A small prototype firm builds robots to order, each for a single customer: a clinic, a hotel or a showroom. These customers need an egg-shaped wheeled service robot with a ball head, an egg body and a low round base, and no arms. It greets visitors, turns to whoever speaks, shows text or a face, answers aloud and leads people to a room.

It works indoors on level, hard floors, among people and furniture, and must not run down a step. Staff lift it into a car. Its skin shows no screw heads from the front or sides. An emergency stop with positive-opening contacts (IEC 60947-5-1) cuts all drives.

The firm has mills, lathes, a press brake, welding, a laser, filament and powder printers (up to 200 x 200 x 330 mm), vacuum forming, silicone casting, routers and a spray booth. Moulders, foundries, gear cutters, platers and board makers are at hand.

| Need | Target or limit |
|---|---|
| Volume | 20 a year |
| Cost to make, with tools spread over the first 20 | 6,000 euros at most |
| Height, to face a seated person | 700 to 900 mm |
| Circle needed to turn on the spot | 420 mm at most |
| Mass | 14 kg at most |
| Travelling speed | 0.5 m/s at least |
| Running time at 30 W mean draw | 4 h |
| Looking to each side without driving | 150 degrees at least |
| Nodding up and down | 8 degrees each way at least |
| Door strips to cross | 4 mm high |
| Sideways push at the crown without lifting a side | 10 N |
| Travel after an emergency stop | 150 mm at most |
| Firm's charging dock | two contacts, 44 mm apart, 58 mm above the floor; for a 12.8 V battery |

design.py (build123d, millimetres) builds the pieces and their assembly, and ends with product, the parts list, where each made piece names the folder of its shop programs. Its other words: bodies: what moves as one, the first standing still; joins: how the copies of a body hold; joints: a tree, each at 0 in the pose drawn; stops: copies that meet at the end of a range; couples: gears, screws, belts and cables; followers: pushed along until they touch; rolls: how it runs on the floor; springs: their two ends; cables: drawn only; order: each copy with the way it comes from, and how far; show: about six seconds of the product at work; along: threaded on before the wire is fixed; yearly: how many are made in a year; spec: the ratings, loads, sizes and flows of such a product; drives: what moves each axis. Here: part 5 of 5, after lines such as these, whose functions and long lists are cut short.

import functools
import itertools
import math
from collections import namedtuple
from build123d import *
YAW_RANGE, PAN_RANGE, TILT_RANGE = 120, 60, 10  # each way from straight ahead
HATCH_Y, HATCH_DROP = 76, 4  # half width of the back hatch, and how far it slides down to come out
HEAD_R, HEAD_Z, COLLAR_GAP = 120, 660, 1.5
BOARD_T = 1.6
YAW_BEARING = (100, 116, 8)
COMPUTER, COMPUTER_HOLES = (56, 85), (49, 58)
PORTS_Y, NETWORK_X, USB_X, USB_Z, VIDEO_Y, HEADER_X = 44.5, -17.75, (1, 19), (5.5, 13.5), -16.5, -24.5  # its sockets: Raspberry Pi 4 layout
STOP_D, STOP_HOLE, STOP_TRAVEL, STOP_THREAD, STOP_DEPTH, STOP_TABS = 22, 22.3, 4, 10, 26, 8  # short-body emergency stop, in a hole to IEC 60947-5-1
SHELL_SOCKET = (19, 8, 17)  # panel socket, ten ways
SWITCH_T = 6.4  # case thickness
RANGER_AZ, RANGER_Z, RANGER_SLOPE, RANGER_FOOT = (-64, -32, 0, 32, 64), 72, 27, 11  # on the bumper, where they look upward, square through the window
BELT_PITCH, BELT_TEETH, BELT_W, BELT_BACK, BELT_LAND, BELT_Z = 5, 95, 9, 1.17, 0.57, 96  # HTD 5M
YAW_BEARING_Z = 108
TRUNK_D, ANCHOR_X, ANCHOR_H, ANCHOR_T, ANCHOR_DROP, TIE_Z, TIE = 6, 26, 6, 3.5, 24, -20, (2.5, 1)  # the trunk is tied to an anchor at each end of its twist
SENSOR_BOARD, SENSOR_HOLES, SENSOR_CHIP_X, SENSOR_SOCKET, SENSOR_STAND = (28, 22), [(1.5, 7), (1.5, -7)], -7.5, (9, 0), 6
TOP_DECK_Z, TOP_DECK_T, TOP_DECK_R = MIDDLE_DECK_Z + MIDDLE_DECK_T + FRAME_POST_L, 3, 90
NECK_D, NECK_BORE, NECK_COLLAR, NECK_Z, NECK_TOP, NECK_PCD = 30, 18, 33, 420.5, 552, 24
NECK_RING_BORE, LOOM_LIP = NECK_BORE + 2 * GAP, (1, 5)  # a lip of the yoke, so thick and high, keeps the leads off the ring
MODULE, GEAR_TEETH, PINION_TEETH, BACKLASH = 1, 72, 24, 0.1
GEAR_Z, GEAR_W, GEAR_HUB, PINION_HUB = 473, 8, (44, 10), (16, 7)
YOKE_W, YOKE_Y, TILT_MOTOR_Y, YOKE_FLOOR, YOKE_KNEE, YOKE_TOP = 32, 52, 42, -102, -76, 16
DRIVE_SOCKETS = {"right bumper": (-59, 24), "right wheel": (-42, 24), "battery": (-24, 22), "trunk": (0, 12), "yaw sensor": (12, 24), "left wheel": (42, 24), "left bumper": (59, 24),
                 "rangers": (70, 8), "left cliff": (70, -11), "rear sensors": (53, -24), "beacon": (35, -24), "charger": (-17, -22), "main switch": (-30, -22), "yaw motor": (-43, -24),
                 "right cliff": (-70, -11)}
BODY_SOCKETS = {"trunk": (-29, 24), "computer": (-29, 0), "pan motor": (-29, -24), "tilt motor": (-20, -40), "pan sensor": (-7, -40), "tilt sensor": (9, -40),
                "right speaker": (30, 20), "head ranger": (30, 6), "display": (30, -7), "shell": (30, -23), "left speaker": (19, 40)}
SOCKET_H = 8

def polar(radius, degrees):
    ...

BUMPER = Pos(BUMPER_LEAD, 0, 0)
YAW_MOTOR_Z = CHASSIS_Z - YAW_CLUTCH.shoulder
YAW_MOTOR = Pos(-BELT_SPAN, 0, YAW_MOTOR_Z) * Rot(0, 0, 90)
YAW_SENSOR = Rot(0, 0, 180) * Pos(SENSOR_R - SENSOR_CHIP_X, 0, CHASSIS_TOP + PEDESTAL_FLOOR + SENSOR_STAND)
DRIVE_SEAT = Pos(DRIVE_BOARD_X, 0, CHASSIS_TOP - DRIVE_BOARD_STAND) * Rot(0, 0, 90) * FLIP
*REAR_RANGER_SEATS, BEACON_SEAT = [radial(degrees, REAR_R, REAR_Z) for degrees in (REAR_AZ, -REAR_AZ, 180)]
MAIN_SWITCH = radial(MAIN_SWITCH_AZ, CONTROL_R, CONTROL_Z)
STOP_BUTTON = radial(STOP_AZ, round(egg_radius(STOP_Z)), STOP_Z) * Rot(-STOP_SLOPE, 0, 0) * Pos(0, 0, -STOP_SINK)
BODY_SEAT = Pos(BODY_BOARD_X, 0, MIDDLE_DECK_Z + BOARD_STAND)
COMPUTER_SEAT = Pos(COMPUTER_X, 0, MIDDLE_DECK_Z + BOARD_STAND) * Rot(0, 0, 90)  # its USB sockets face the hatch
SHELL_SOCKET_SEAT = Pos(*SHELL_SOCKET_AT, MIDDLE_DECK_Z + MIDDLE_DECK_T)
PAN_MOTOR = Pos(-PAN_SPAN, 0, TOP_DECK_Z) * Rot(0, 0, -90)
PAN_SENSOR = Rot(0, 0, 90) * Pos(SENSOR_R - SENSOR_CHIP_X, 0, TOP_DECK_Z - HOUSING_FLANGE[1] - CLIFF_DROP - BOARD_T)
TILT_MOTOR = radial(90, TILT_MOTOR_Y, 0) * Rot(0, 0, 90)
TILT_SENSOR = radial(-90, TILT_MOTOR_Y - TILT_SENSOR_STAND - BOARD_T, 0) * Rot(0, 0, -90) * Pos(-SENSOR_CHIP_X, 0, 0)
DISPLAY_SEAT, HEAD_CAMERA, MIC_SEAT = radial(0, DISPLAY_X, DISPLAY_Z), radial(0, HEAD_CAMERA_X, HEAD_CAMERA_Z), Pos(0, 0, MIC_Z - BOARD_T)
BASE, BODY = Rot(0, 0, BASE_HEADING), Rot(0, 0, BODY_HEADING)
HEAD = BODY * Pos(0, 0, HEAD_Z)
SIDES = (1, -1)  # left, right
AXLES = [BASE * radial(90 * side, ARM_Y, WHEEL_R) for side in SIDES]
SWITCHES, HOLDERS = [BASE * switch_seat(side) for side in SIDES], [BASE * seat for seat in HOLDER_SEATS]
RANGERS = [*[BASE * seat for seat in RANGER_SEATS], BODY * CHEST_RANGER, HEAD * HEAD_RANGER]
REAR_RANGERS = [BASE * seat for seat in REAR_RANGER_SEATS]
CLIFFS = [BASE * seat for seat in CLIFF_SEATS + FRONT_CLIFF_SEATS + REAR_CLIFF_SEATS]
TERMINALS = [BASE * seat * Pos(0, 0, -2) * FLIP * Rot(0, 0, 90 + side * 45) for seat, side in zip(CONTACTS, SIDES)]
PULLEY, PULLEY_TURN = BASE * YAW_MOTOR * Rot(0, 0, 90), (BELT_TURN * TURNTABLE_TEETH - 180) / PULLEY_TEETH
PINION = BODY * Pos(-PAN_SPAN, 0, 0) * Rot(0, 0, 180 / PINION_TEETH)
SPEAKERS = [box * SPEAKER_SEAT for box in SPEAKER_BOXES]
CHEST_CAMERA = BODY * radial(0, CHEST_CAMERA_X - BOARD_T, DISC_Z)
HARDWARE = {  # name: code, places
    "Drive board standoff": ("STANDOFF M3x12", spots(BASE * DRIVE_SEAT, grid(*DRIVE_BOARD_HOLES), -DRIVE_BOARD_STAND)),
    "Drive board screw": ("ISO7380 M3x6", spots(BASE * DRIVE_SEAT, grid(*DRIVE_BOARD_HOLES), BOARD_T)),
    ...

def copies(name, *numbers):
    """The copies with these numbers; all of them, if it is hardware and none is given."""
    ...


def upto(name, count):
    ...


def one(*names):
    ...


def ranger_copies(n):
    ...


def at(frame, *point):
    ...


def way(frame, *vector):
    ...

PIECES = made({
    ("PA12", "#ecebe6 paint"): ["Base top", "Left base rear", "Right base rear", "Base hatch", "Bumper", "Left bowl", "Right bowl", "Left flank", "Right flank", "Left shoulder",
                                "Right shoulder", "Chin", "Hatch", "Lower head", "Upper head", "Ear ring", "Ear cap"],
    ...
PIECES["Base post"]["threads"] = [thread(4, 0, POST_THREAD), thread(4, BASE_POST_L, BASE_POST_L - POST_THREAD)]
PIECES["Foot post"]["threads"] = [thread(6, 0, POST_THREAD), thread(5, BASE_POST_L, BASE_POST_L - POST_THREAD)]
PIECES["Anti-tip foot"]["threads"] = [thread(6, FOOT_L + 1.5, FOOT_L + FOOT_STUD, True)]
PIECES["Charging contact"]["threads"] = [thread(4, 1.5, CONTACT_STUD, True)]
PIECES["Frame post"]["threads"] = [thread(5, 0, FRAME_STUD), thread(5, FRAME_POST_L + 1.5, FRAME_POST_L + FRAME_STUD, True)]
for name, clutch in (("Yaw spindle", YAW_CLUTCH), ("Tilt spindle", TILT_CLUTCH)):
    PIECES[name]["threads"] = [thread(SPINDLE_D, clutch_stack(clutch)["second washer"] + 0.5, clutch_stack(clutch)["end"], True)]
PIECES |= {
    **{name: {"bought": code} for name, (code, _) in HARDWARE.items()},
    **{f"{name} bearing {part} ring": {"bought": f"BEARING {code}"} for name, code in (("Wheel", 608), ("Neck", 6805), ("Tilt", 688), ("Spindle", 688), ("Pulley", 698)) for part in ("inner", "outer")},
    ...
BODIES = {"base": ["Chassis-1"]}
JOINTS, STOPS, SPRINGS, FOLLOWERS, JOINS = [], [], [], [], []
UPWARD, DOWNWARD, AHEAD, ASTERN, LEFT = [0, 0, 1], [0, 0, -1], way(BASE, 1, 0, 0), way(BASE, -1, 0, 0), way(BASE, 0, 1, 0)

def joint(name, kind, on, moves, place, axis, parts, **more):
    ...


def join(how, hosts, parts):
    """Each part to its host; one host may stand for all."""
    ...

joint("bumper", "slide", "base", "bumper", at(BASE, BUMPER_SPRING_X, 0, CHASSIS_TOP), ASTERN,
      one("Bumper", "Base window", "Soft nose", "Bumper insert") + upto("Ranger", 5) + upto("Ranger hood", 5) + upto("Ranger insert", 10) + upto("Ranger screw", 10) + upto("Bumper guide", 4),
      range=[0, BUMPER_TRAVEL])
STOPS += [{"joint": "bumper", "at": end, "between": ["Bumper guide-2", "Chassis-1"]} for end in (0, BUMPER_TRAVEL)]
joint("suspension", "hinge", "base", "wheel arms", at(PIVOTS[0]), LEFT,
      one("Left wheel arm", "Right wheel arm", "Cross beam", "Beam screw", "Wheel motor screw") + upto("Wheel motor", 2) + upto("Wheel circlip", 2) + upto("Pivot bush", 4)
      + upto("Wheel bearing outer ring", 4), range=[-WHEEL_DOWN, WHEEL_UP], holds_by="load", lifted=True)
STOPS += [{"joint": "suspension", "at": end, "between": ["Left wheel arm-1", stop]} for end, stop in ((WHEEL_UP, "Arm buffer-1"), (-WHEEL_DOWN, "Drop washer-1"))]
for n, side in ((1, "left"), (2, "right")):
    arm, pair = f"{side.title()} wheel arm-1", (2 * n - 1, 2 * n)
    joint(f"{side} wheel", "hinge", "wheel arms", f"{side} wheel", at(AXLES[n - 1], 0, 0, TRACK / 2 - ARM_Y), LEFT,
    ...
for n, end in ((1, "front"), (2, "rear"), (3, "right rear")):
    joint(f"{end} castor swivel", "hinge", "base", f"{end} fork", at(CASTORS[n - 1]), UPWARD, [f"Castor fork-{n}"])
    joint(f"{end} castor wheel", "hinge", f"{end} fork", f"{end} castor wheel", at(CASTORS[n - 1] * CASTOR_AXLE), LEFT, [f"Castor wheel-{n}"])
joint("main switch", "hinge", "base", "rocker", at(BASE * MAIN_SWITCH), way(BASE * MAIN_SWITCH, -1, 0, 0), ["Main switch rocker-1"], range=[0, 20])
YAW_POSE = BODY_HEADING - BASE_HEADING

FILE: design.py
joint("yaw", "hinge", "base", "body", [0, 0, YAW_BEARING_Z + YAW_BEARING[2] / 2], UPWARD,
      one("Turntable", "Yaw bearing outer ring", "Outer clamp ring", "Turntable screw", "Ring magnet", "Cable bush", "Bush screw", "Lower deck", "Middle deck", "Top deck", "Frame screw",
          "Frame nut", "Box screw", "Speaker screw", "Body board", "Body board standoff", "Body board screw", "Computer", "Computer standoff", "Computer screw", "Left bowl",
          "Right bowl", "Bowl insert", "Bowl screw", "Left band", "Right band", "Left flank", "Right flank", "Left shoulder", "Right shoulder", "Chin", "Hatch", "Waist insert", "Waist screw",
          "Chest bezel", "Chest window", "Chest disc", "Light strip", "Chest camera", "Chest camera screw", "Neck housing", "Housing screw", "Pan stop pin", "Pan motor",
          "Pan motor screw", "Pan sensor screw", "Anchor nut", "Shell socket", "Stop button body", "Stop button nut")
      + upto("Frame post", 8) + upto("Grommet", 3) + ["Angle sensor-2", "Cable anchor-2", "Anchor screw-2", "Cable tie-2"] + ranger_copies(6)
      + [copy for name in ("Speaker box", "Speaker", "Neck bearing outer ring", "Pan sensor standoff") for copy in upto(name, 2)],
      range=[-YAW_RANGE - YAW_POSE, YAW_RANGE - YAW_POSE])
joint("stop button", "slide", "body", "stop button head", at(BODY * STOP_BUTTON), way(BODY * STOP_BUTTON, 0, 0, -1), ["Stop button head-1"], range=[0, STOP_TRAVEL])
joint("yaw pulley", "hinge", "base", "yaw pulley", at(PULLEY, 0, 0, BELT_Z - YAW_MOTOR_Z), UPWARD,
      one("Yaw pulley", "Yaw motor shaft", "Yaw spindle", "Pulley set screw", "Keyed washer", "Yaw disc spring", "Spindle bearing inner ring", "Pulley bearing inner ring")
      + ["Clutch nut-1"] + copies("Friction washer", 1, 3))
joint("pan", "hinge", "body", "neck", [0, 0, TOP_DECK_Z], UPWARD,
      one("Neck shaft", "Neck circlip", "Pan gear", "Gear set screw", "Yoke", "Neck ring", "Neck dowel", "Neck screw", "Tilt motor", "Tilt motor screw", "Tilt plate insert",
          "Tilt plate screw", "Tilt sensor screw")
      + ["Ring magnet-2", "Angle sensor-3"] + upto("Tilt plate", 2) + upto("Neck bearing inner ring", 2) + upto("Tilt bearing outer ring", 2), range=[-PAN_RANGE, PAN_RANGE])
joint("pan pinion", "hinge", "body", "pan pinion", at(PINION, 0, 0, GEAR_Z), UPWARD, one("Pan pinion", "Pan motor shaft", "Pinion set screw"))
joint("tilt", "hinge", "neck", "head", [0, 0, HEAD_Z], way(BODY, 0, 1, 0),
      one("Carrier", "Tilt motor shaft", "Tilt set screw", "Tilt magnet", "Hub screw", "Tilt buffer", "Display", "Display screw", "Head camera", "Head camera screw", "Microphone array",
          "Microphone gasket", "Microphone screw", "Carrier insert", "Carrier screw", "Lower head", "Upper head", "Visor", "Head strip", "Ear insert", "Ear screw",
          "Tilt hub", "Tilt spindle", "Clutch plate", "Tilt disc spring") + ["Keyed washer-2", "Clutch nut-2"] + copies("Friction washer", 2, 4) + ranger_copies(7)
      + [copy for name in ("Tilt bearing inner ring", "Ear ring", "Ear cap") for copy in upto(name, 2)], range=[-TILT_RANGE, TILT_RANGE])

BOWLS, REARS = one("Left bowl", "Right bowl"), one("Left base rear", "Right base rear")
COVER_INSERTS = [copies("Cover insert", 1, 5), copies("Cover insert", 2, 3, 6, 7), copies("Cover insert", 4, 8)]
EAR_INSERTS = [copies("Ear insert", 1, 2, 5, 6), copies("Ear insert", 3, 4, 7, 8)]
for hosts, parts in (("Chassis", one("Drive board standoff", "Drop nut", "Slide nut")), ("Middle deck", one("Body board standoff", "Computer standoff", "Anchor nut")),
                     ("Pedestal", one("Yaw stop pin")), ("Neck housing", one("Pan stop pin") + upto("Neck bearing outer ring", 2)), ("Neck shaft", upto("Neck bearing inner ring", 2) + one("Neck dowel")), ("Yoke", copies("Neck dowel", 1)),
                     (upto("Tilt plate", 2), upto("Tilt bearing outer ring", 2)), ("Yaw slide", one("Spindle bearing outer ring", "Pulley bearing outer ring")),
                     (upto("Pivot block", 2), one("Pivot dowel"))):
    join("press", hosts, parts)
for hosts, parts in (("Base top", COVER_INSERTS[0]), (REARS, COVER_INSERTS[1]), ("Base hatch", COVER_INSERTS[2]), ("Bumper", one("Bumper insert") + upto("Ranger insert", 10)),
                     (BOWLS, one("Bowl insert")), (BOWLS, one("Waist insert")), ("Chest bezel", copies("Ranger insert", 11, 12)), ("Yoke", one("Tilt plate insert")),
                     ("Lower head", one("Carrier insert") + EAR_INSERTS[1] + copies("Ranger insert", 13, 14)), ("Upper head", EAR_INSERTS[0])):
    join("press", hosts, parts)  # the inserts are knurled and melted in
join("tie", upto("Cable anchor", 2), upto("Cable tie", 2))
for hosts, parts in (("Base top", REARS), ("Left base rear", REARS[1:]), ("Felt ring", one("Base top") + REARS), ("Chin", one("Left flank", "Right flank")),
                     ("Bumper", one("Base window", "Soft nose")), ("Chassis", one("Battery pad", "Arm buffer")),
                     (upto("Wheel rim", 2), upto("Tyre", 2)), (one("Cable bush", "Neck shaft"), upto("Ring magnet", 2)), ("Left bowl", one("Right bowl")),
                     ("Left shoulder", one("Right shoulder", "Left flank")), ("Right shoulder", one("Right flank")), ("Carrier", one("Tilt buffer")),
                     ("Tilt hub", one("Tilt magnet")), ("Yaw spindle", one("Spindle bearing inner ring", "Pulley bearing inner ring")), ("Microphone array", one("Microphone gasket")),
                     ("Chest bezel", one("Left flank", "Right flank", "Left shoulder", "Right shoulder", "Chin", "Chest window", "Chest disc", "Light strip")),
                     ("Lower head", one("Visor")), ("Upper head", one("Head strip"))):
    join("glue", hosts, parts)  # pad, nose, gasket, buffers and light strip come with their own adhesive film
for hosts, parts in (("Right base rear", one("Main switch")), ("Middle deck", upto("Grommet", 3) + one("Shell socket")), ("Neck shaft", one("Neck circlip")), (BOWLS, one("Left band", "Right band")),
                     (upto("Ear ring", 2), upto("Ear cap", 2))):
    join("snap", hosts, parts)


# ---------------------------------------------------------------- order of assembly
def put(parts, direction=None, travel=20):
    parts = one(parts) if isinstance(parts, str) else parts
    return {"put": parts, "from": direction, "travel": travel} if direction else {"put": parts}


def drive_in(name, *numbers, sign=1):
    """Hardware goes in along its own axis; what comes from one side goes in one step."""
    code, places = HARDWARE[name]
    sides = {}
    for k in numbers or range(1, len(places) + 1):
        sides.setdefault(tuple(way(places[k - 1], 0, 0, sign)), []).append(f"{name}-{k}")
    return [put(parts, list(direction), 4 + float(code.split("x")[-1] if "x" in code else 10)) for direction, parts in sides.items()]


def group(name, steps, direction, travel):
    return [{"group": name, "steps": steps}, put([f"@{name}"], direction, travel)]


def outward(frame, sign=1):
    return way(frame, 0, 0, sign)


def bearing(name, n, direction, travel=30):
    return put([f"{name} bearing inner ring-{n}", f"{name} bearing outer ring-{n}"], direction, travel)


def clutch_steps(n, driven, spring, direction):
    return [put([copy], direction) for copy in (f"Friction washer-{n}", f"{driven}-1", f"Friction washer-{n + 2}", f"Keyed washer-{n}", f"{spring}-1", f"Clutch nut-{n}")]


def ranger_steps(n):
    """From behind its window."""
    back = outward(RANGERS[n - 1], -1)
    return [put([f"Ranger hood-{n}"], back), put([f"Ranger-{n}"], back), *drive_in("Ranger screw", 2 * n - 1, 2 * n)]


def wheel_module(n, side):
    out, back = outward(AXLES[n - 1]), outward(AXLES[n - 1], -1)
    return [*group(f"{side} wheel module", [
        put(f"{side.title()} wheel arm"), put([f"Pivot bush-{2 * n - 1}"], out), put([f"Pivot bush-{2 * n}"], back),
        put([f"Wheel motor-{n}", f"Wheel motor shaft-{n}"], back, 30), *drive_in("Wheel motor screw", 3 * n - 2, 3 * n - 1, 3 * n),
        put([f"Axle-{n}"], out, 45), put([f"Axle set screw-{n}"], DOWNWARD),
        bearing("Wheel", 2 * n - 1, out, 40), bearing("Wheel", 2 * n, out, 40), put([f"Wheel circlip-{n}"], out, 25), put([f"Wheel spacer-{n}"], out, 25),
        *group(f"{side} tyred wheel", [put([f"Wheel rim-{n}"]), put([f"Tyre-{n}"], out, 30)], out, 35), *drive_in("Wheel set screw", n),
        *group(f"{side} pivot block", [put([f"Pivot block-{n}"]), *drive_in("Pivot dowel", 2 * n - 1, 2 * n)], back, 15),
        put([f"Pivot screw-{n}"], out, 45), put([f"Wheel spring-{n}"], UPWARD, 30), put([f"Drop sleeve-{n}"], UPWARD, 45)], DOWNWARD, 40),
        *drive_in("Pivot block screw", 2 * n - 1, 2 * n), put([f"Drop washer-{n}"], DOWNWARD), *drive_in("Drop screw", n)]


FRONT, BACK, SIDEWAYS = way(BODY, 1, 0, 0), way(BODY, -1, 0, 0), [way(BODY, 0, side, 0) for side in SIDES]
ORDER = [
    put("Chassis"), *drive_in("Drive board standoff", sign=-1), *drive_in("Drop nut"), *drive_in("Slide nut"), put(one("Battery pad", "Arm buffer"), DOWNWARD),
    *group("pedestal", [put("Pedestal"), *drive_in("Yaw stop pin"), put(upto("Yaw sensor standoff", 2), UPWARD, 35), put("Angle sensor", UPWARD, 30), *drive_in("Yaw sensor screw"),
                        put("Cable anchor", UPWARD, 50), *drive_in("Anchor screw", 1),
                        *group("turntable", [put("Turntable"), put(one("Yaw bearing outer ring", "Yaw bearing balls", "Yaw bearing inner ring"), UPWARD)], UPWARD, 40),
                        put("Inner clamp ring", UPWARD), *drive_in("Clamp ring screw")], UPWARD, 30), *drive_in("Pedestal screw"),
    # A worm motor's boss goes into its pilot. Its screws stay a quarter turn loose until the spindle is in and turns freely.
    *group("yaw drive", [put("Yaw slide"), bearing("Spindle", 1, UPWARD), bearing("Pulley", 1, UPWARD), put(one("Yaw motor", "Yaw motor shaft"), DOWNWARD),
                         *drive_in("Yaw motor washer"), *drive_in("Yaw motor screw"), put("Yaw spindle", UPWARD, 30), put("Pulley set screw", LEFT, 40),
                         *clutch_steps(1, "Yaw pulley", "Yaw disc spring", UPWARD)], DOWNWARD, 40),
    {"put": one("Yaw belt"), "in_place": "wound"},  # it drops on with the slide pushed in; the slide is then drawn back with 50 N and clamped
    *drive_in("Slide washer"), *drive_in("Slide screw"),
    *wheel_module(1, "left"), *wheel_module(2, "right"), put("Cross beam", DOWNWARD), *drive_in("Beam screw"),  # tightened with both arms swinging freely
    put("Drive board", DOWNWARD), *drive_in("Drive board screw"),
    *group("battery", [put("Battery tray"), put("Battery", UPWARD, 50)], DOWNWARD, 50), *drive_in("Tray screw"),
    put(upto("Cliff standoff", 4), DOWNWARD), *drive_in("Cliff standoff screw"), put(upto("Cliff sensor", 2), DOWNWARD), *drive_in("Cliff screw"),
    put(upto("Base post", 4) + upto("Foot post", 2), DOWNWARD), *drive_in("Base post screw"), *drive_in("Foot post screw"),
    *group("sensor arc", [put("Sensor arc"), *[put([f"Cliff sensor-{n}"], outward(CLIFFS[n - 1])) for n in (3, 4)], *drive_in("Arc sensor screw", 1, 2, 3, 4),
                          put(upto("Bumper spring", 2), AHEAD)], DOWNWARD, 50),
    *group("rear arc", [put("Rear arc"), *[put([f"Cliff sensor-{n}"], outward(CLIFFS[n - 1])) for n in (5, 6)], *[put([f"Rear ranger-{n}"], outward(REAR_RANGERS[n - 1])) for n in (1, 2)],
                        put("Beacon receiver", outward(BASE * BEACON_SEAT)), *drive_in("Arc sensor screw", *range(5, 15))], DOWNWARD, 50), *drive_in("Arc screw"),
    put(upto("Castor post", 3), DOWNWARD), *drive_in("Castor screw"),
    *[put([f"Castor head-{n}", f"Castor fork-{n}", f"Castor wheel-{n}"], DOWNWARD) for n in (1, 2, 3)],
    *group("base cover", [put("Right base rear"), put("Left base rear", LEFT), put("Base top", AHEAD), *drive_in("Cover insert", 1, 2, 3, 5, 6, 7), put("Felt ring", UPWARD),
                          put(one("Main switch", "Main switch rocker"), outward(BASE * MAIN_SWITCH), 35)], UPWARD, 100),
    *group("base hatch", [put("Base hatch"), *drive_in("Cover insert", 4, 8), put(upto("Charging contact", 2), ASTERN), put(upto("Ring terminal", 2), AHEAD),
                          *drive_in("Contact washer"), *drive_in("Contact nut")], ASTERN, 100), *drive_in("Cover screw"),
    *group("bumper", [put("Bumper"), *drive_in("Bumper insert"), *drive_in("Ranger insert", *range(1, 11)), put("Base window", AHEAD, 180), put("Soft nose", AHEAD, 180),
                      *[step for n in range(1, 6) for step in ranger_steps(n)]], AHEAD, 190), put(upto("Bumper guide", 4), DOWNWARD, 60),
    # With the bumper at rest, each holder is slid back until its switch closes, then 0.4 further, and clamped.
    *[step for n in (1, 2) for step in group(f"bumper switch {n}", [put([f"Switch holder-{n}"]), put([f"Bumper switch{part}-{n}" for part in ("", " lever", " terminals")], UPWARD),
                                                                    *drive_in("Switch screw", 2 * n - 1, 2 * n)], DOWNWARD, 85)], *drive_in("Holder washer"), *drive_in("Holder screw"),
    put("Outer clamp ring", UPWARD),
    *group("lower body", [put("Lower deck"), *group("cable bush", [put("Cable bush"), put("Ring magnet", DOWNWARD)], DOWNWARD, 20), *drive_in("Bush screw"),
                          *[step for n in (1, 2) for step in group(f"speaker {n}", [put([f"Speaker box-{n}"]), put([f"Speaker-{n}"], SIDEWAYS[n - 1], 40),
                                                                                    *drive_in("Speaker screw", *range(4 * n - 3, 4 * n + 1))], UPWARD, 20)], *drive_in("Box screw"),
                          put(upto("Frame post", 4), UPWARD), *drive_in("Frame screw"),
                          *group("bowl", [put("Left bowl"), put("Right bowl", SIDEWAYS[1]), *drive_in("Bowl insert"), *drive_in("Waist insert")], DOWNWARD, 140), *drive_in("Bowl screw")], UPWARD, 30),
    *drive_in("Turntable screw"),
    *group("middle deck", [put("Middle deck"), *drive_in("Body board standoff", sign=-1), *drive_in("Computer standoff", sign=-1), *drive_in("Anchor nut"), put(upto("Grommet", 3), UPWARD),
                           put(["Cable anchor-2"], UPWARD, 35), *drive_in("Anchor screw", 2), put("Shell socket", UPWARD),
                           put(one("Body board", "Computer"), UPWARD), *drive_in("Body board screw"), *drive_in("Computer screw")], UPWARD, 20),
    {"put": upto("Cable tie", 2), "in_place": "tied"}, put("Bottom cover", DOWNWARD, 50), *drive_in("Bottom screw"), put(upto("Anti-tip foot", 2), DOWNWARD),
    put(copies("Frame post", 5, 6, 7, 8), UPWARD),
    *group("neck", [put("Neck housing"), *drive_in("Pan stop pin"), bearing("Neck", 1, DOWNWARD), bearing("Neck", 2, UPWARD),
                    *group("neck shaft", [put("Neck shaft"), *drive_in("Neck dowel")], UPWARD, 65), put("Neck circlip", DOWNWARD),
                    put(["Ring magnet-2"], DOWNWARD), put(upto("Pan sensor standoff", 2), DOWNWARD), put(["Angle sensor-2"], DOWNWARD), *drive_in("Pan sensor screw"),
                    put("Top deck", UPWARD, 95), *drive_in("Housing screw"), put(one("Pan motor", "Pan motor shaft"), DOWNWARD, 30), *drive_in("Pan motor screw"),
                    put("Pan pinion", UPWARD), *drive_in("Pinion set screw"), put("Pan gear", UPWARD, 90), *drive_in("Gear set screw")], UPWARD, 90), *drive_in("Frame nut"),
    # The head's leads are plugged in on the open middle deck and drawn up the neck by their small ends; the display's goes down it first, by its micro HDMI plug.
    *group("upper body", [put("Left shoulder"), put("Right shoulder", SIDEWAYS[1]), put("Left flank", DOWNWARD), put("Right flank", DOWNWARD), put("Chin", DOWNWARD),
                          put(one("Stop button body", "Stop button head"), outward(BODY * STOP_BUTTON), 45), put("Stop button nut", outward(BODY * STOP_BUTTON, -1), 40),
                          *group("chest", [put("Chest bezel"), *drive_in("Ranger insert", 11, 12), put("Light strip", FRONT, 80), put("Chest window", FRONT, 80),
                                           put("Chest disc", FRONT, 30), *ranger_steps(6), put("Chest camera", BACK), *drive_in("Chest camera screw")], FRONT, 100)], UPWARD, 380),
    *drive_in("Waist screw", 1, 2, 3, 4, 6, 7, 8, 9),
    *group("head", [put("Yoke"), put("Neck ring", UPWARD, 130), *drive_in("Tilt plate insert"), {"put": ["Angle sensor-3"], "path": [way(BODY, 0, 10, 0), [0, 0, 50]]}, *drive_in("Tilt sensor screw"),
                    {"put": one("Tilt motor", "Tilt motor shaft"), "path": [way(BODY, 0, -16, 0), [0, 0, 95]]},
                    *[step for n, side in enumerate(SIDEWAYS, 1) for step in group(f"tilt plate {n}", [put([f"Tilt plate-{n}"]), bearing("Tilt", n, side)], side, 20)],
                    *drive_in("Tilt motor screw"), *drive_in("Tilt plate screw"),  # the motor's are tightened last, through carrier and clutch plate
                    *group("carrier", [put("Carrier"), *drive_in("Tilt buffer", sign=-1), put(one("Display", "Head camera"), FRONT), *drive_in("Display screw"), *drive_in("Head camera screw")],
                           UPWARD, 90),
                    *group("tilt clutch", [put("Tilt spindle"), *clutch_steps(2, "Clutch plate", "Tilt disc spring", SIDEWAYS[0])], SIDEWAYS[0], 25),
                    *group("sensor hub", [put("Tilt hub"), put("Tilt magnet", SIDEWAYS[0])], SIDEWAYS[1], 30), *drive_in("Hub screw"), *drive_in("Tilt set screw"),
                    *group("lower head", [put("Lower head"), *drive_in("Carrier insert"), *drive_in("Ear insert", 3, 4, 7, 8), *drive_in("Ranger insert", 13, 14), *ranger_steps(7)],
                           DOWNWARD, 130), *drive_in("Carrier screw")], UPWARD, 30),
    # A yoke that sits loosely on its dowels is set in epoxy there, with neck and dowels waxed.
    *drive_in("Neck screw"), put("Visor", FRONT, 100),
    {"group": "upper head", "steps": [put("Upper head"), *drive_in("Ear insert", 1, 2, 5, 6), put("Head strip", BACK, 100),
                                      *group("microphones", [put("Microphone array"), put("Microphone gasket", UPWARD)], DOWNWARD, 120), *drive_in("Microphone screw")]},
    {"put": ["@upper head"], "path": [way(BODY, -15, 0, 0), [0, 0, 90]]},
    *[step for n in (1, 2) for step in (put([f"Ear ring-{n}"], SIDEWAYS[n - 1]), *drive_in("Ear screw", *range(4 * n - 3, 4 * n + 1)), put([f"Ear cap-{n}"], SIDEWAYS[n - 1]))],
    # The chest's camera, ranger and light and the emergency stop are plugged in through the hatch, which goes on last but for the bands.
    {"put": one("Hatch"), "path": [[0, 0, -HATCH_DROP], way(BODY, -60, 0, 0)]}, *drive_in("Waist screw", 5, 10), put("Left band", SIDEWAYS[0], 190), put("Right band", SIDEWAYS[1], 190),
]

# ---------------------------------------------------------------- cables
def route(legs):
    """Body, point and direction along a way. Each leg is a body, a frame and points in that frame."""
    bodies, points = zip(*[(body, Vector(at(frame, *point))) for body, frame, *points in legs for point in points])
    steps = [(b - a).normalized() for a, b in zip(points, points[1:])]
    return [(body, point, (before + after).normalized()) for body, point, before, after in zip(bodies, points, steps[:1] + steps, steps + steps[-1:])]


def lead(d, colour, stops):
    return {"d": d, "finish": f"{colour} rubber", "through": [[body, [round(v, 3) for v in point], [round(v, 3) for v in towards]] for body, point, towards in stops]}


def cable(d, colour, *legs):
    return lead(d, colour, route(legs))


def twin(d, colours, tag, *legs):
    """Two wires side by side. They start on two tags: tag is where one lies from the middle, in the first leg's frame."""
    across, wires = Vector(way(legs[0][1], *tag)), ([], [])
    for k, (body, point, towards) in enumerate(route(legs)):
        if k:
            across = (across - towards * across.dot(towards)).normalized() * (across.length * 0.7 if k == 1 and across.length > d else d / 2 + 0.05)
        for wire, side in zip(wires, SIDES):
            wire.append((body, point + across * side, towards))
    return [lead(d, colour, wire) for colour, wire in zip(colours, wires)]


def to_drive(name, rise=8):
    return "base", BASE * DRIVE_SEAT, (*DRIVE_SOCKETS[name], BOARD_T + SOCKET_H + rise), (*DRIVE_SOCKETS[name], BOARD_T + SOCKET_H)


def to_body(name, rise=12):
    return "body", BODY * BODY_SEAT, (*BODY_SOCKETS[name], BOARD_T + SOCKET_H + rise), (*BODY_SOCKETS[name], BOARD_T + SOCKET_H)


def from_sensor(body, seat):
    return body, seat, *[(SENSOR_SOCKET[0], SENSOR_SOCKET[1] + y, BOARD_T + 1.6) for y in (2.5, 10)]


def round_wheel(side, z):
    """Outside a wheel and its base post."""
    return "base", BASE, *[(x, side * y, z) for x, y in ((25, 152), (-22, 150), (-51, 133))]


def down_neck(degrees, radius=5.5):
    x, y = polar(radius, degrees)
    return ("neck", BODY, (x, y, HEAD_Z + YOKE_FLOOR + LOOM_LIP[1] + 1), (x, y, NECK_TOP - 20)), ("body", BODY, (x, y, NECK_Z + 10), (x, y, NECK_Z - 12))


def to_usb(column, row):
    return "body", BODY * COMPUTER_SEAT, (USB_X[column], PORTS_Y + 32, USB_Z[row]), (USB_X[column], PORTS_Y, USB_Z[row])


def to_shell_socket(x, y=0, side=1):
    return "body", BODY * SHELL_SOCKET_SEAT, (x, y, side * (SHELL_SOCKET[2] / 2 + 14)), (x, y, side * SHELL_SOCKET[2] / 2)


def behind(seat, x=0, arriving=False, body="base"):
    """The plug on the back of a small sensor board."""
    return body, seat, *[(x, -2, -3), (x, -2, -12)][:: -1 if arriving else 1]


def beside(seat, side, arriving=False):
    """A lead that leaves a bumper ranger's plug sideways."""
    return "bumper", seat, *[(4 * side, -3, -2), (16 * side, -5, -4.5)][:: -1 if arriving else 1]


SENSOR_LEAD, ANGLE_LEAD, MOTOR_LEAD = 3.6, 3, 4.6  # sheathed: up to 9 x 0.08 mm2; 6 x 0.08 mm2; 2 x 0.34 and 4 x 0.14 mm2
LIGHT_WAY = [(110, -60), (30, -112), (-62, -92)]  # round the frame
HANDS, POLES, SIGNALS = (("left", 1), ("right", -1)), ("red", "black"), ("yellow", "yellow")
CABLES = [
    *twin(2.5, POLES, (0, -2, 0), ("base", BASE, (25, -6, 56), (15, -7, 54), (-6, -8, 46), (-23, -16, 43)), to_drive("battery")),
    *twin(2.5, ("red", "red"), (0, 3.5, 0), ("base", BASE * MAIN_SWITCH, (0, 0, -25), (0, 0, -32)), ("base", BASE, (-93, -98, 65), (-95, -75, 68), (-92, -55, 67), (-83, -42, 52)), to_drive("main switch")),
    *[cable(2.5, colour, ("base", terminal, (17, 0, 2.2), (20, 0, 3.5)), ("base", BASE, (-161, y, z + 3), (-145, 24, z), (-128, 39.5, z), (-96, 39.5, z), (-79, 24, z), (x, -4, z)), to_drive("charger"))
      for colour, terminal, x, y, z in zip(POLES, TERMINALS, (-77, -73), (-3, 11), (42, 45))],
    *twin(1.5, POLES, (0, 8, 0), ("base", BASE * YAW_MOTOR, (-70.5, 0, -12.5), (-74, 0, -7)), ("base", BASE, (-101, -68, 62), (-92, -56, 61), (-83, -49, 52)), to_drive("yaw motor")),
    *[cable(MOTOR_LEAD, "black", ("wheel arms", BASE, (-7.5, sign * 18.5, 63), (-14, sign * 18.5, 62)), ("base", BASE, (-24, sign * 21, 53), (-26, sign * 32, 46)), to_drive(f"{side} wheel"))
      for side, sign in HANDS],
    *[wire for n, (side, sign) in enumerate(HANDS)
      for wire in twin(1.2, SIGNALS, (4.4, 0, 0), ("base", SWITCHES[n], (-3.6, -9.3, SWITCH_T / 2), (-3.6, -13, SWITCH_T / 2)), ("base", BASE, (71, sign * 135, 67), (58, sign * 143, 60)),
                       round_wheel(sign, 60), ("base", BASE, (-48, sign * 100, 54), (-33, sign * 70, 49)), to_drive(f"{side} bumper"))],
    *[cable(SENSOR_LEAD, "grey", beside(RANGERS[n], 1), ("bumper", BASE * BUMPER, (*polar(162, sum(pair) / 2), 67)), beside(RANGERS[n + 1], -1, True))
      for n, pair in enumerate(zip(RANGER_AZ, RANGER_AZ[1:]))],
    cable(SENSOR_LEAD, "grey", beside(RANGERS[4], 1), ("base", BASE, (48, 155, 56)), round_wheel(1, 54), ("base", BASE, (-53, 104, 46), (-48, 81, 44)), to_drive("rangers")),
    *[cable(SENSOR_LEAD, "grey", behind(CLIFFS[n], -2 * sign), ("base", BASE, (83, sign * 118, 61), (68, sign * 125, 56), (50, sign * 143, 49)), round_wheel(sign, 49),
            ("base", BASE, (-62, sign * 104, 45), (-64, sign * 81, 44)), to_drive(f"{side} cliff")) for n, (side, sign) in enumerate(HANDS)],
    *[cable(SENSOR_LEAD, "grey", behind(CLIFFS[n], 2 * sign), ("base", BASE, (104, sign * 119, 60), (132, sign * 93, 59), (156, sign * 57, 60)), behind(CLIFFS[n + 2], -2 * sign, True))
      for n, sign in enumerate(SIDES)],
    *[cable(SENSOR_LEAD, "grey", behind(CLIFFS[n + 4], -2 * sign), ("base", REAR_RANGERS[n], (0, -9, -1.9), (0, -4.5, -1.9))) for n, sign in enumerate(SIDES)],
    cable(SENSOR_LEAD, "grey", behind(REAR_RANGERS[0], 2), ("base", BASE, (-137, 30, 61), (-141, 0, 56), (-137, -30, 61)), behind(REAR_RANGERS[1], -2, True)),
    cable(SENSOR_LEAD, "grey", behind(CLIFFS[4], 2), ("base", BASE, (-150, 61, 59), (-124, 61, 52), (-90, 55, 44)), to_drive("rear sensors")),
    cable(SENSOR_LEAD, "grey", behind(BASE * BEACON_SEAT), ("base", BASE, (-141, 9, 63), (-142, 24, 52), (-126, 39.5, 50), (-90, 38, 49)), to_drive("beacon", 5)),
    cable(ANGLE_LEAD, "grey", from_sensor("base", BASE * YAW_SENSOR), ("base", BASE, (-28, -22, 107), (-13, -20, 103), (-6, -12, 91), (-7, -7, 74), (-12, 3, 58), (-22, 10, 49)), to_drive("yaw sensor")),
    cable(TRUNK_D, "black", ("body", BODY * BODY_SEAT, *to_body("trunk")[:1:-1]), ("body", BODY, (15.5, 12, 343), (0, 0, 324), (0, 0, 305), (0, 0, 270), (0, 0, 130)),
          ("base", BASE, (0, 0, 105), (0, 0, 70), (0, 0, 62), (-6, 0, 48), (-20.5, 0, 42), (-35, 0, 48)), to_drive("trunk", 2)),
    cable(4, "grey", ("body", BODY * COMPUTER_SEAT, (HEADER_X, -25, 10), (HEADER_X, -25, 22)), ("body", BODY, (-18, -18, 345), (14, -10, 345)), to_body("computer")),
    cable(MOTOR_LEAD, "black", ("body", BODY * PAN_MOTOR, (0, -18, -64.3), (0, -18, -78)), ("body", BODY, (-30, -28, 362), (18, -28, 350)), to_body("pan motor")),
    cable(ANGLE_LEAD, "grey", from_sensor("body", BODY * PAN_SENSOR), ("body", BODY, (-22, 34, 410), (-5, 25, 385), (42, -25, 345)), to_body("pan sensor")),

    *[wire for n, ((side, sign), bridge) in enumerate(zip(HANDS, ([(15, 76, 328), (60, 42, 338)], [(18, -79, 330), (70, -72, 344), (86, -35, 346), (89, 8, 338)])))
      for wire in twin(1.5, POLES, (3, 0, 0), ("body", SPEAKERS[n], (0, 21.5, -19.5), (0, 21.5, -33)),
                       ("body", BODY, (0, sign * 91, 230), (0, sign * 84, 236), (0, sign * 84, 243), (0, sign * 80, 305), *bridge), to_body(f"{side} speaker"))],
    *twin(1.2, POLES, (0, 1.2, 0), ("body", BODY, (161.5, 0, 339), (158, 0, 335.8), (150, 0, 335.8), *[(x, y, 356) for x, y in LIGHT_WAY]), to_shell_socket(3)),
    cable(1.2, "green", ("body", BODY, (161.5, 0, 339), (158, 0, 334.5), (150, 0, 334.5), *[(x, y, 354) for x, y in LIGHT_WAY]), to_shell_socket(0, -1.5)),
    *[wire for side in SIDES for wire in twin(1.2, SIGNALS, (0, STOP_TABS / 2, 0), ("body", BODY * STOP_BUTTON, *[(side * STOP_TABS / 2, 0, -STOP_DEPTH - z) for z in (0, 6)]),
                                              ("body", BODY, (-84 - 2 * side, -30, 395)), to_shell_socket(-1.5 - 1.5 * side, 1.5))],
    cable(SENSOR_LEAD, "grey", behind(RANGERS[5], body="body"), ("body", BODY, (97, -8, 435), (105, -45, 385), *[(x, y, 362) for x, y in LIGHT_WAY[1:]]), to_shell_socket(6.5)),
    cable(MOTOR_LEAD, "grey", ("body", BODY * BODY_SEAT, *to_body("shell")[:1:-1]),
          ("body", BODY, (86, -52, 336), (60, -84, 336), (14, -86, 326), (3, -85, 305), (1, -85, 280), (-30, -84, 262), (-76, -66, 258)), to_shell_socket(0, 0, -1)),
    cable(3, "black", ("body", CHEST_CAMERA, (0, -1.5, -3), (0, -1, -12)), ("body", BODY, (132, 8, 252), (122, 40, 310), (70, 92, 338), (-45, 105, 338), (-125, 70, 318), (-150, 36, 308)), to_usb(1, 0)),
    cable(4, "black", ("head", HEAD * DISPLAY_SEAT, (0, -24.5, -6), (0, -25, -18)), ("head", HEAD, (28, 0, -50)), ("neck", HEAD, (7, 0, -80)), *down_neck(0),
          ("body", BODY, (-2, 25, 378), (-26, 66, 345), (-38, 70, 316)), ("body", BODY * COMPUTER_SEAT, *[(COMPUTER[0] / 2 + x, VIDEO_Y, 3.3) for x in (24, 1)])),
    *twin(1.2, POLES, (1, 0, 0), ("head", HEAD * DISPLAY_SEAT, (20, -24.5, -6), (20, -25, -18)), ("head", HEAD, (28, 8, -50)), ("neck", HEAD, (6, 5, -80)), *down_neck(55),
          ("body", BODY, (25, 0, 385), (80, -8, 350)), to_body("display")),
    cable(3, "black", ("head", HEAD * HEAD_CAMERA, (0, -1.5, -3), (0, -1.5, -16)), ("head", HEAD, (38, -6, 22), (14, -8, -30)), ("neck", HEAD, (3, -6, -80)), *down_neck(298),
          ("body", BODY, (-14, 8, 372), (-110, 19, 352), (-150, 19, 336)), to_usb(1, 1)),
    cable(3, "black", ("head", HEAD * MIC_SEAT, (0, 0, -4), (0, 0, -16)), ("head", HEAD, (-50, 0, 55), (-32, 2, 5), (-28, 2, -48)), ("neck", HEAD, (-8, 1, -78)), *down_neck(170),
          ("body", BODY, (-25, 1, 376), (-110, 1, 352), (-150, 1, 336)), to_usb(0, 1)),
    cable(ANGLE_LEAD, "grey", ("head", RANGERS[6], (0, -4.5, -2), (0, -12, -5)), ("head", HEAD, (72, -6, -74), (42, -14, -72), (16, -14, -58)), ("neck", HEAD, (1, -3, -62), (0, 0, -78)),
          *down_neck(0, 0), ("body", BODY, (22, 12, 380), (80, 8, 350)), to_body("head ranger")),
    *twin(1.5, POLES, (0, 8, 0), ("neck", HEAD * TILT_MOTOR, (-70.5, 0, -12.5), (-75, 0, -14)), ("neck", HEAD, (0, 20, -82), (-2, 8, -88)), *down_neck(110),
          ("body", BODY, (15, -5, 380), (38, -36, 345)), to_body("tilt motor")),
    cable(ANGLE_LEAD, "grey", from_sensor("neck", HEAD * TILT_SENSOR), ("neck", HEAD, (22, -39, -28), (12, -28, -58), (-3, -7, -82)), *down_neck(234),
          ("body", BODY, (12, -20, 385), (60, -40, 345)), to_body("tilt sensor")),
]

product = {
    "name": "Egg-shaped wheeled service robot",
    "yearly": 20,
    "pieces": PIECES,
    "bodies": BODIES,
    "joins": JOINS,
    "joints": JOINTS,
    "stops": STOPS,
    "springs": SPRINGS,
    "followers": FOLLOWERS,
    "couples": [{"follows": "yaw pulley", "drive": "yaw", "between": ["Yaw pulley-1", "Turntable-1"], "belt": "Yaw belt-1"},
                {"follows": "pan pinion", "drive": "pan", "ratio": -GEAR_TEETH / PINION_TEETH, "between": ["Pan pinion-1", "Pan gear-1"]}],
    # It runs on level floors and starts and brakes at 2 m/s2 at most: a castor lifts at 2.7, and sideways at 3.6 or under 8.7 N m.
    "rolls": {"along": AHEAD, "wheels": [["left wheel", "Tyre-1"], ["right wheel", "Tyre-2"], ["front castor wheel", "Castor wheel-1"], ["rear castor wheel", "Castor wheel-2"],
                                         ["right rear castor wheel", "Castor wheel-3"]]},
    "drives": [{"joint": "left wheel", "by": ["Wheel motor-1", "Wheel motor shaft-1"], "rated": 0.6, "peak": 1.3, "speed": 765},
               {"joint": "right wheel", "by": ["Wheel motor-2", "Wheel motor shaft-2"], "rated": 0.6, "peak": 1.3, "speed": 765},
               {"joint": "yaw", "by": one("Yaw motor", "Yaw motor shaft"), "rated": 1.5, "peak": 3, "speed": 45},
               {"joint": "pan", "by": one("Pan motor", "Pan motor shaft"), "rated": 0.5, "peak": 1.5, "speed": 90},
               {"joint": "tilt", "by": one("Tilt motor", "Tilt motor shaft"), "rated": 1, "peak": 2, "speed": 45}],
    # Supply: the battery gives 12.8 V, 10 A at most, through the main switch and the 10 A fuse of the drive board; the charging contacts feed it 14.6 V, 2 A through a diode and a fuse.
    # 12 V logic rail, 3 A: the 3.3 V converter of the drive board and, by the trunk, the 5 V converter of the body board.
    # 12 V motor rail, 8.6 A at most: through the main relay. A DRV8871 drives each wheel (2.9 A limit, which sets its peak) and the yaw motor (0.94 A) from
    #   the drive board; the trunk takes the rail on, through a 2.5 A fuse, to those of pan and tilt (0.94 A each) on the body board.
    # Emergency stop: one contact feeds the coils of the main and brake relays, by the shell socket and a core of the trunk; the body's controller reads the other.
    #   With the coils off, the brake relay lays 4.7 ohm across each wheel motor, which stops it from 0.6 m/s in 0.11 m; the worms hold yaw and tilt.
    # 5 V, 5 A: computer 1.2 A and by its USB sockets cameras and microphones 0.55 A, display 0.4 A by a lead of its own, light strip 0.2 A, 3.3 V regulator 0.3 A,
    #   amplifier and speakers 0.9 A (1.8 A on peaks): 3.6 A, and 4.5 A on peaks.
    # 3.3 V, 1 A on the drive board and 0.3 A on the body board: controller, CAN, motor encoders (in the motor leads), angle sensors (SPI), bumper switches,
    #   beacon receiver, rangers (read every 70 ms) and cliff sensors (20 ms). The drive board senses the dock's voltage on the contacts.
    # The base's sensors hang on four I2C buses behind a switch: bumper, left cliff, right cliff and rear. Each has a shutdown core, by which it is woken alone
    #   and given its address. The bumper's lead is fed through a current limiter. The rangers of chest and head have a bus each on the body board.
    # It runs at 0.6 m/s only with body and head facing ahead, while the head's ranger sees the floor from 350 ahead of the front castor on and no ranger sees
    #   anything within 300 at any height of the robot; it then stops in 170, with two readings' delay. Otherwise, and backward, it creeps at 0.1 m/s and stops in 7:
    #   the cliff sensors lie 26 ahead of the front castor.
    # A bumper switch opens in the first millimetre of the stroke; the bridges then brake with the rail on, in 2.5 of the 5 that are left.
    # On each board, plugs that fit one another's sockets have the same pin-out: battery XT30, main switch VH, charger NV, motors XH, and PH by the number of ways.
    # Each board's ground meets the frame at one plated hole and its standoff.
    "cables": CABLES,
    "order": ORDER,
    "show": [{"move": {"yaw": -YAW_POSE, "pan": 25}, "seconds": 2.4},
             {"move": {"roll": 400, "pan": 0}, "seconds": 1.2},
             {"light": True, "seconds": 0.3},
             {"move": {"pan": 55, "tilt": -10, "yaw": 30 - YAW_POSE}, "seconds": 0.8},
             {"move": {"pan": -55, "tilt": 10, "yaw": -20 - YAW_POSE}, "seconds": 1.3},
             {"move": {"pan": 0, "tilt": 0}, "seconds": 0.7}],
    "spec": {"grams": 12000, "size": [None, None, HEAD_Z + HEAD_R], "volts": 12.8, "watts": 30, "run_hours": 4},
}
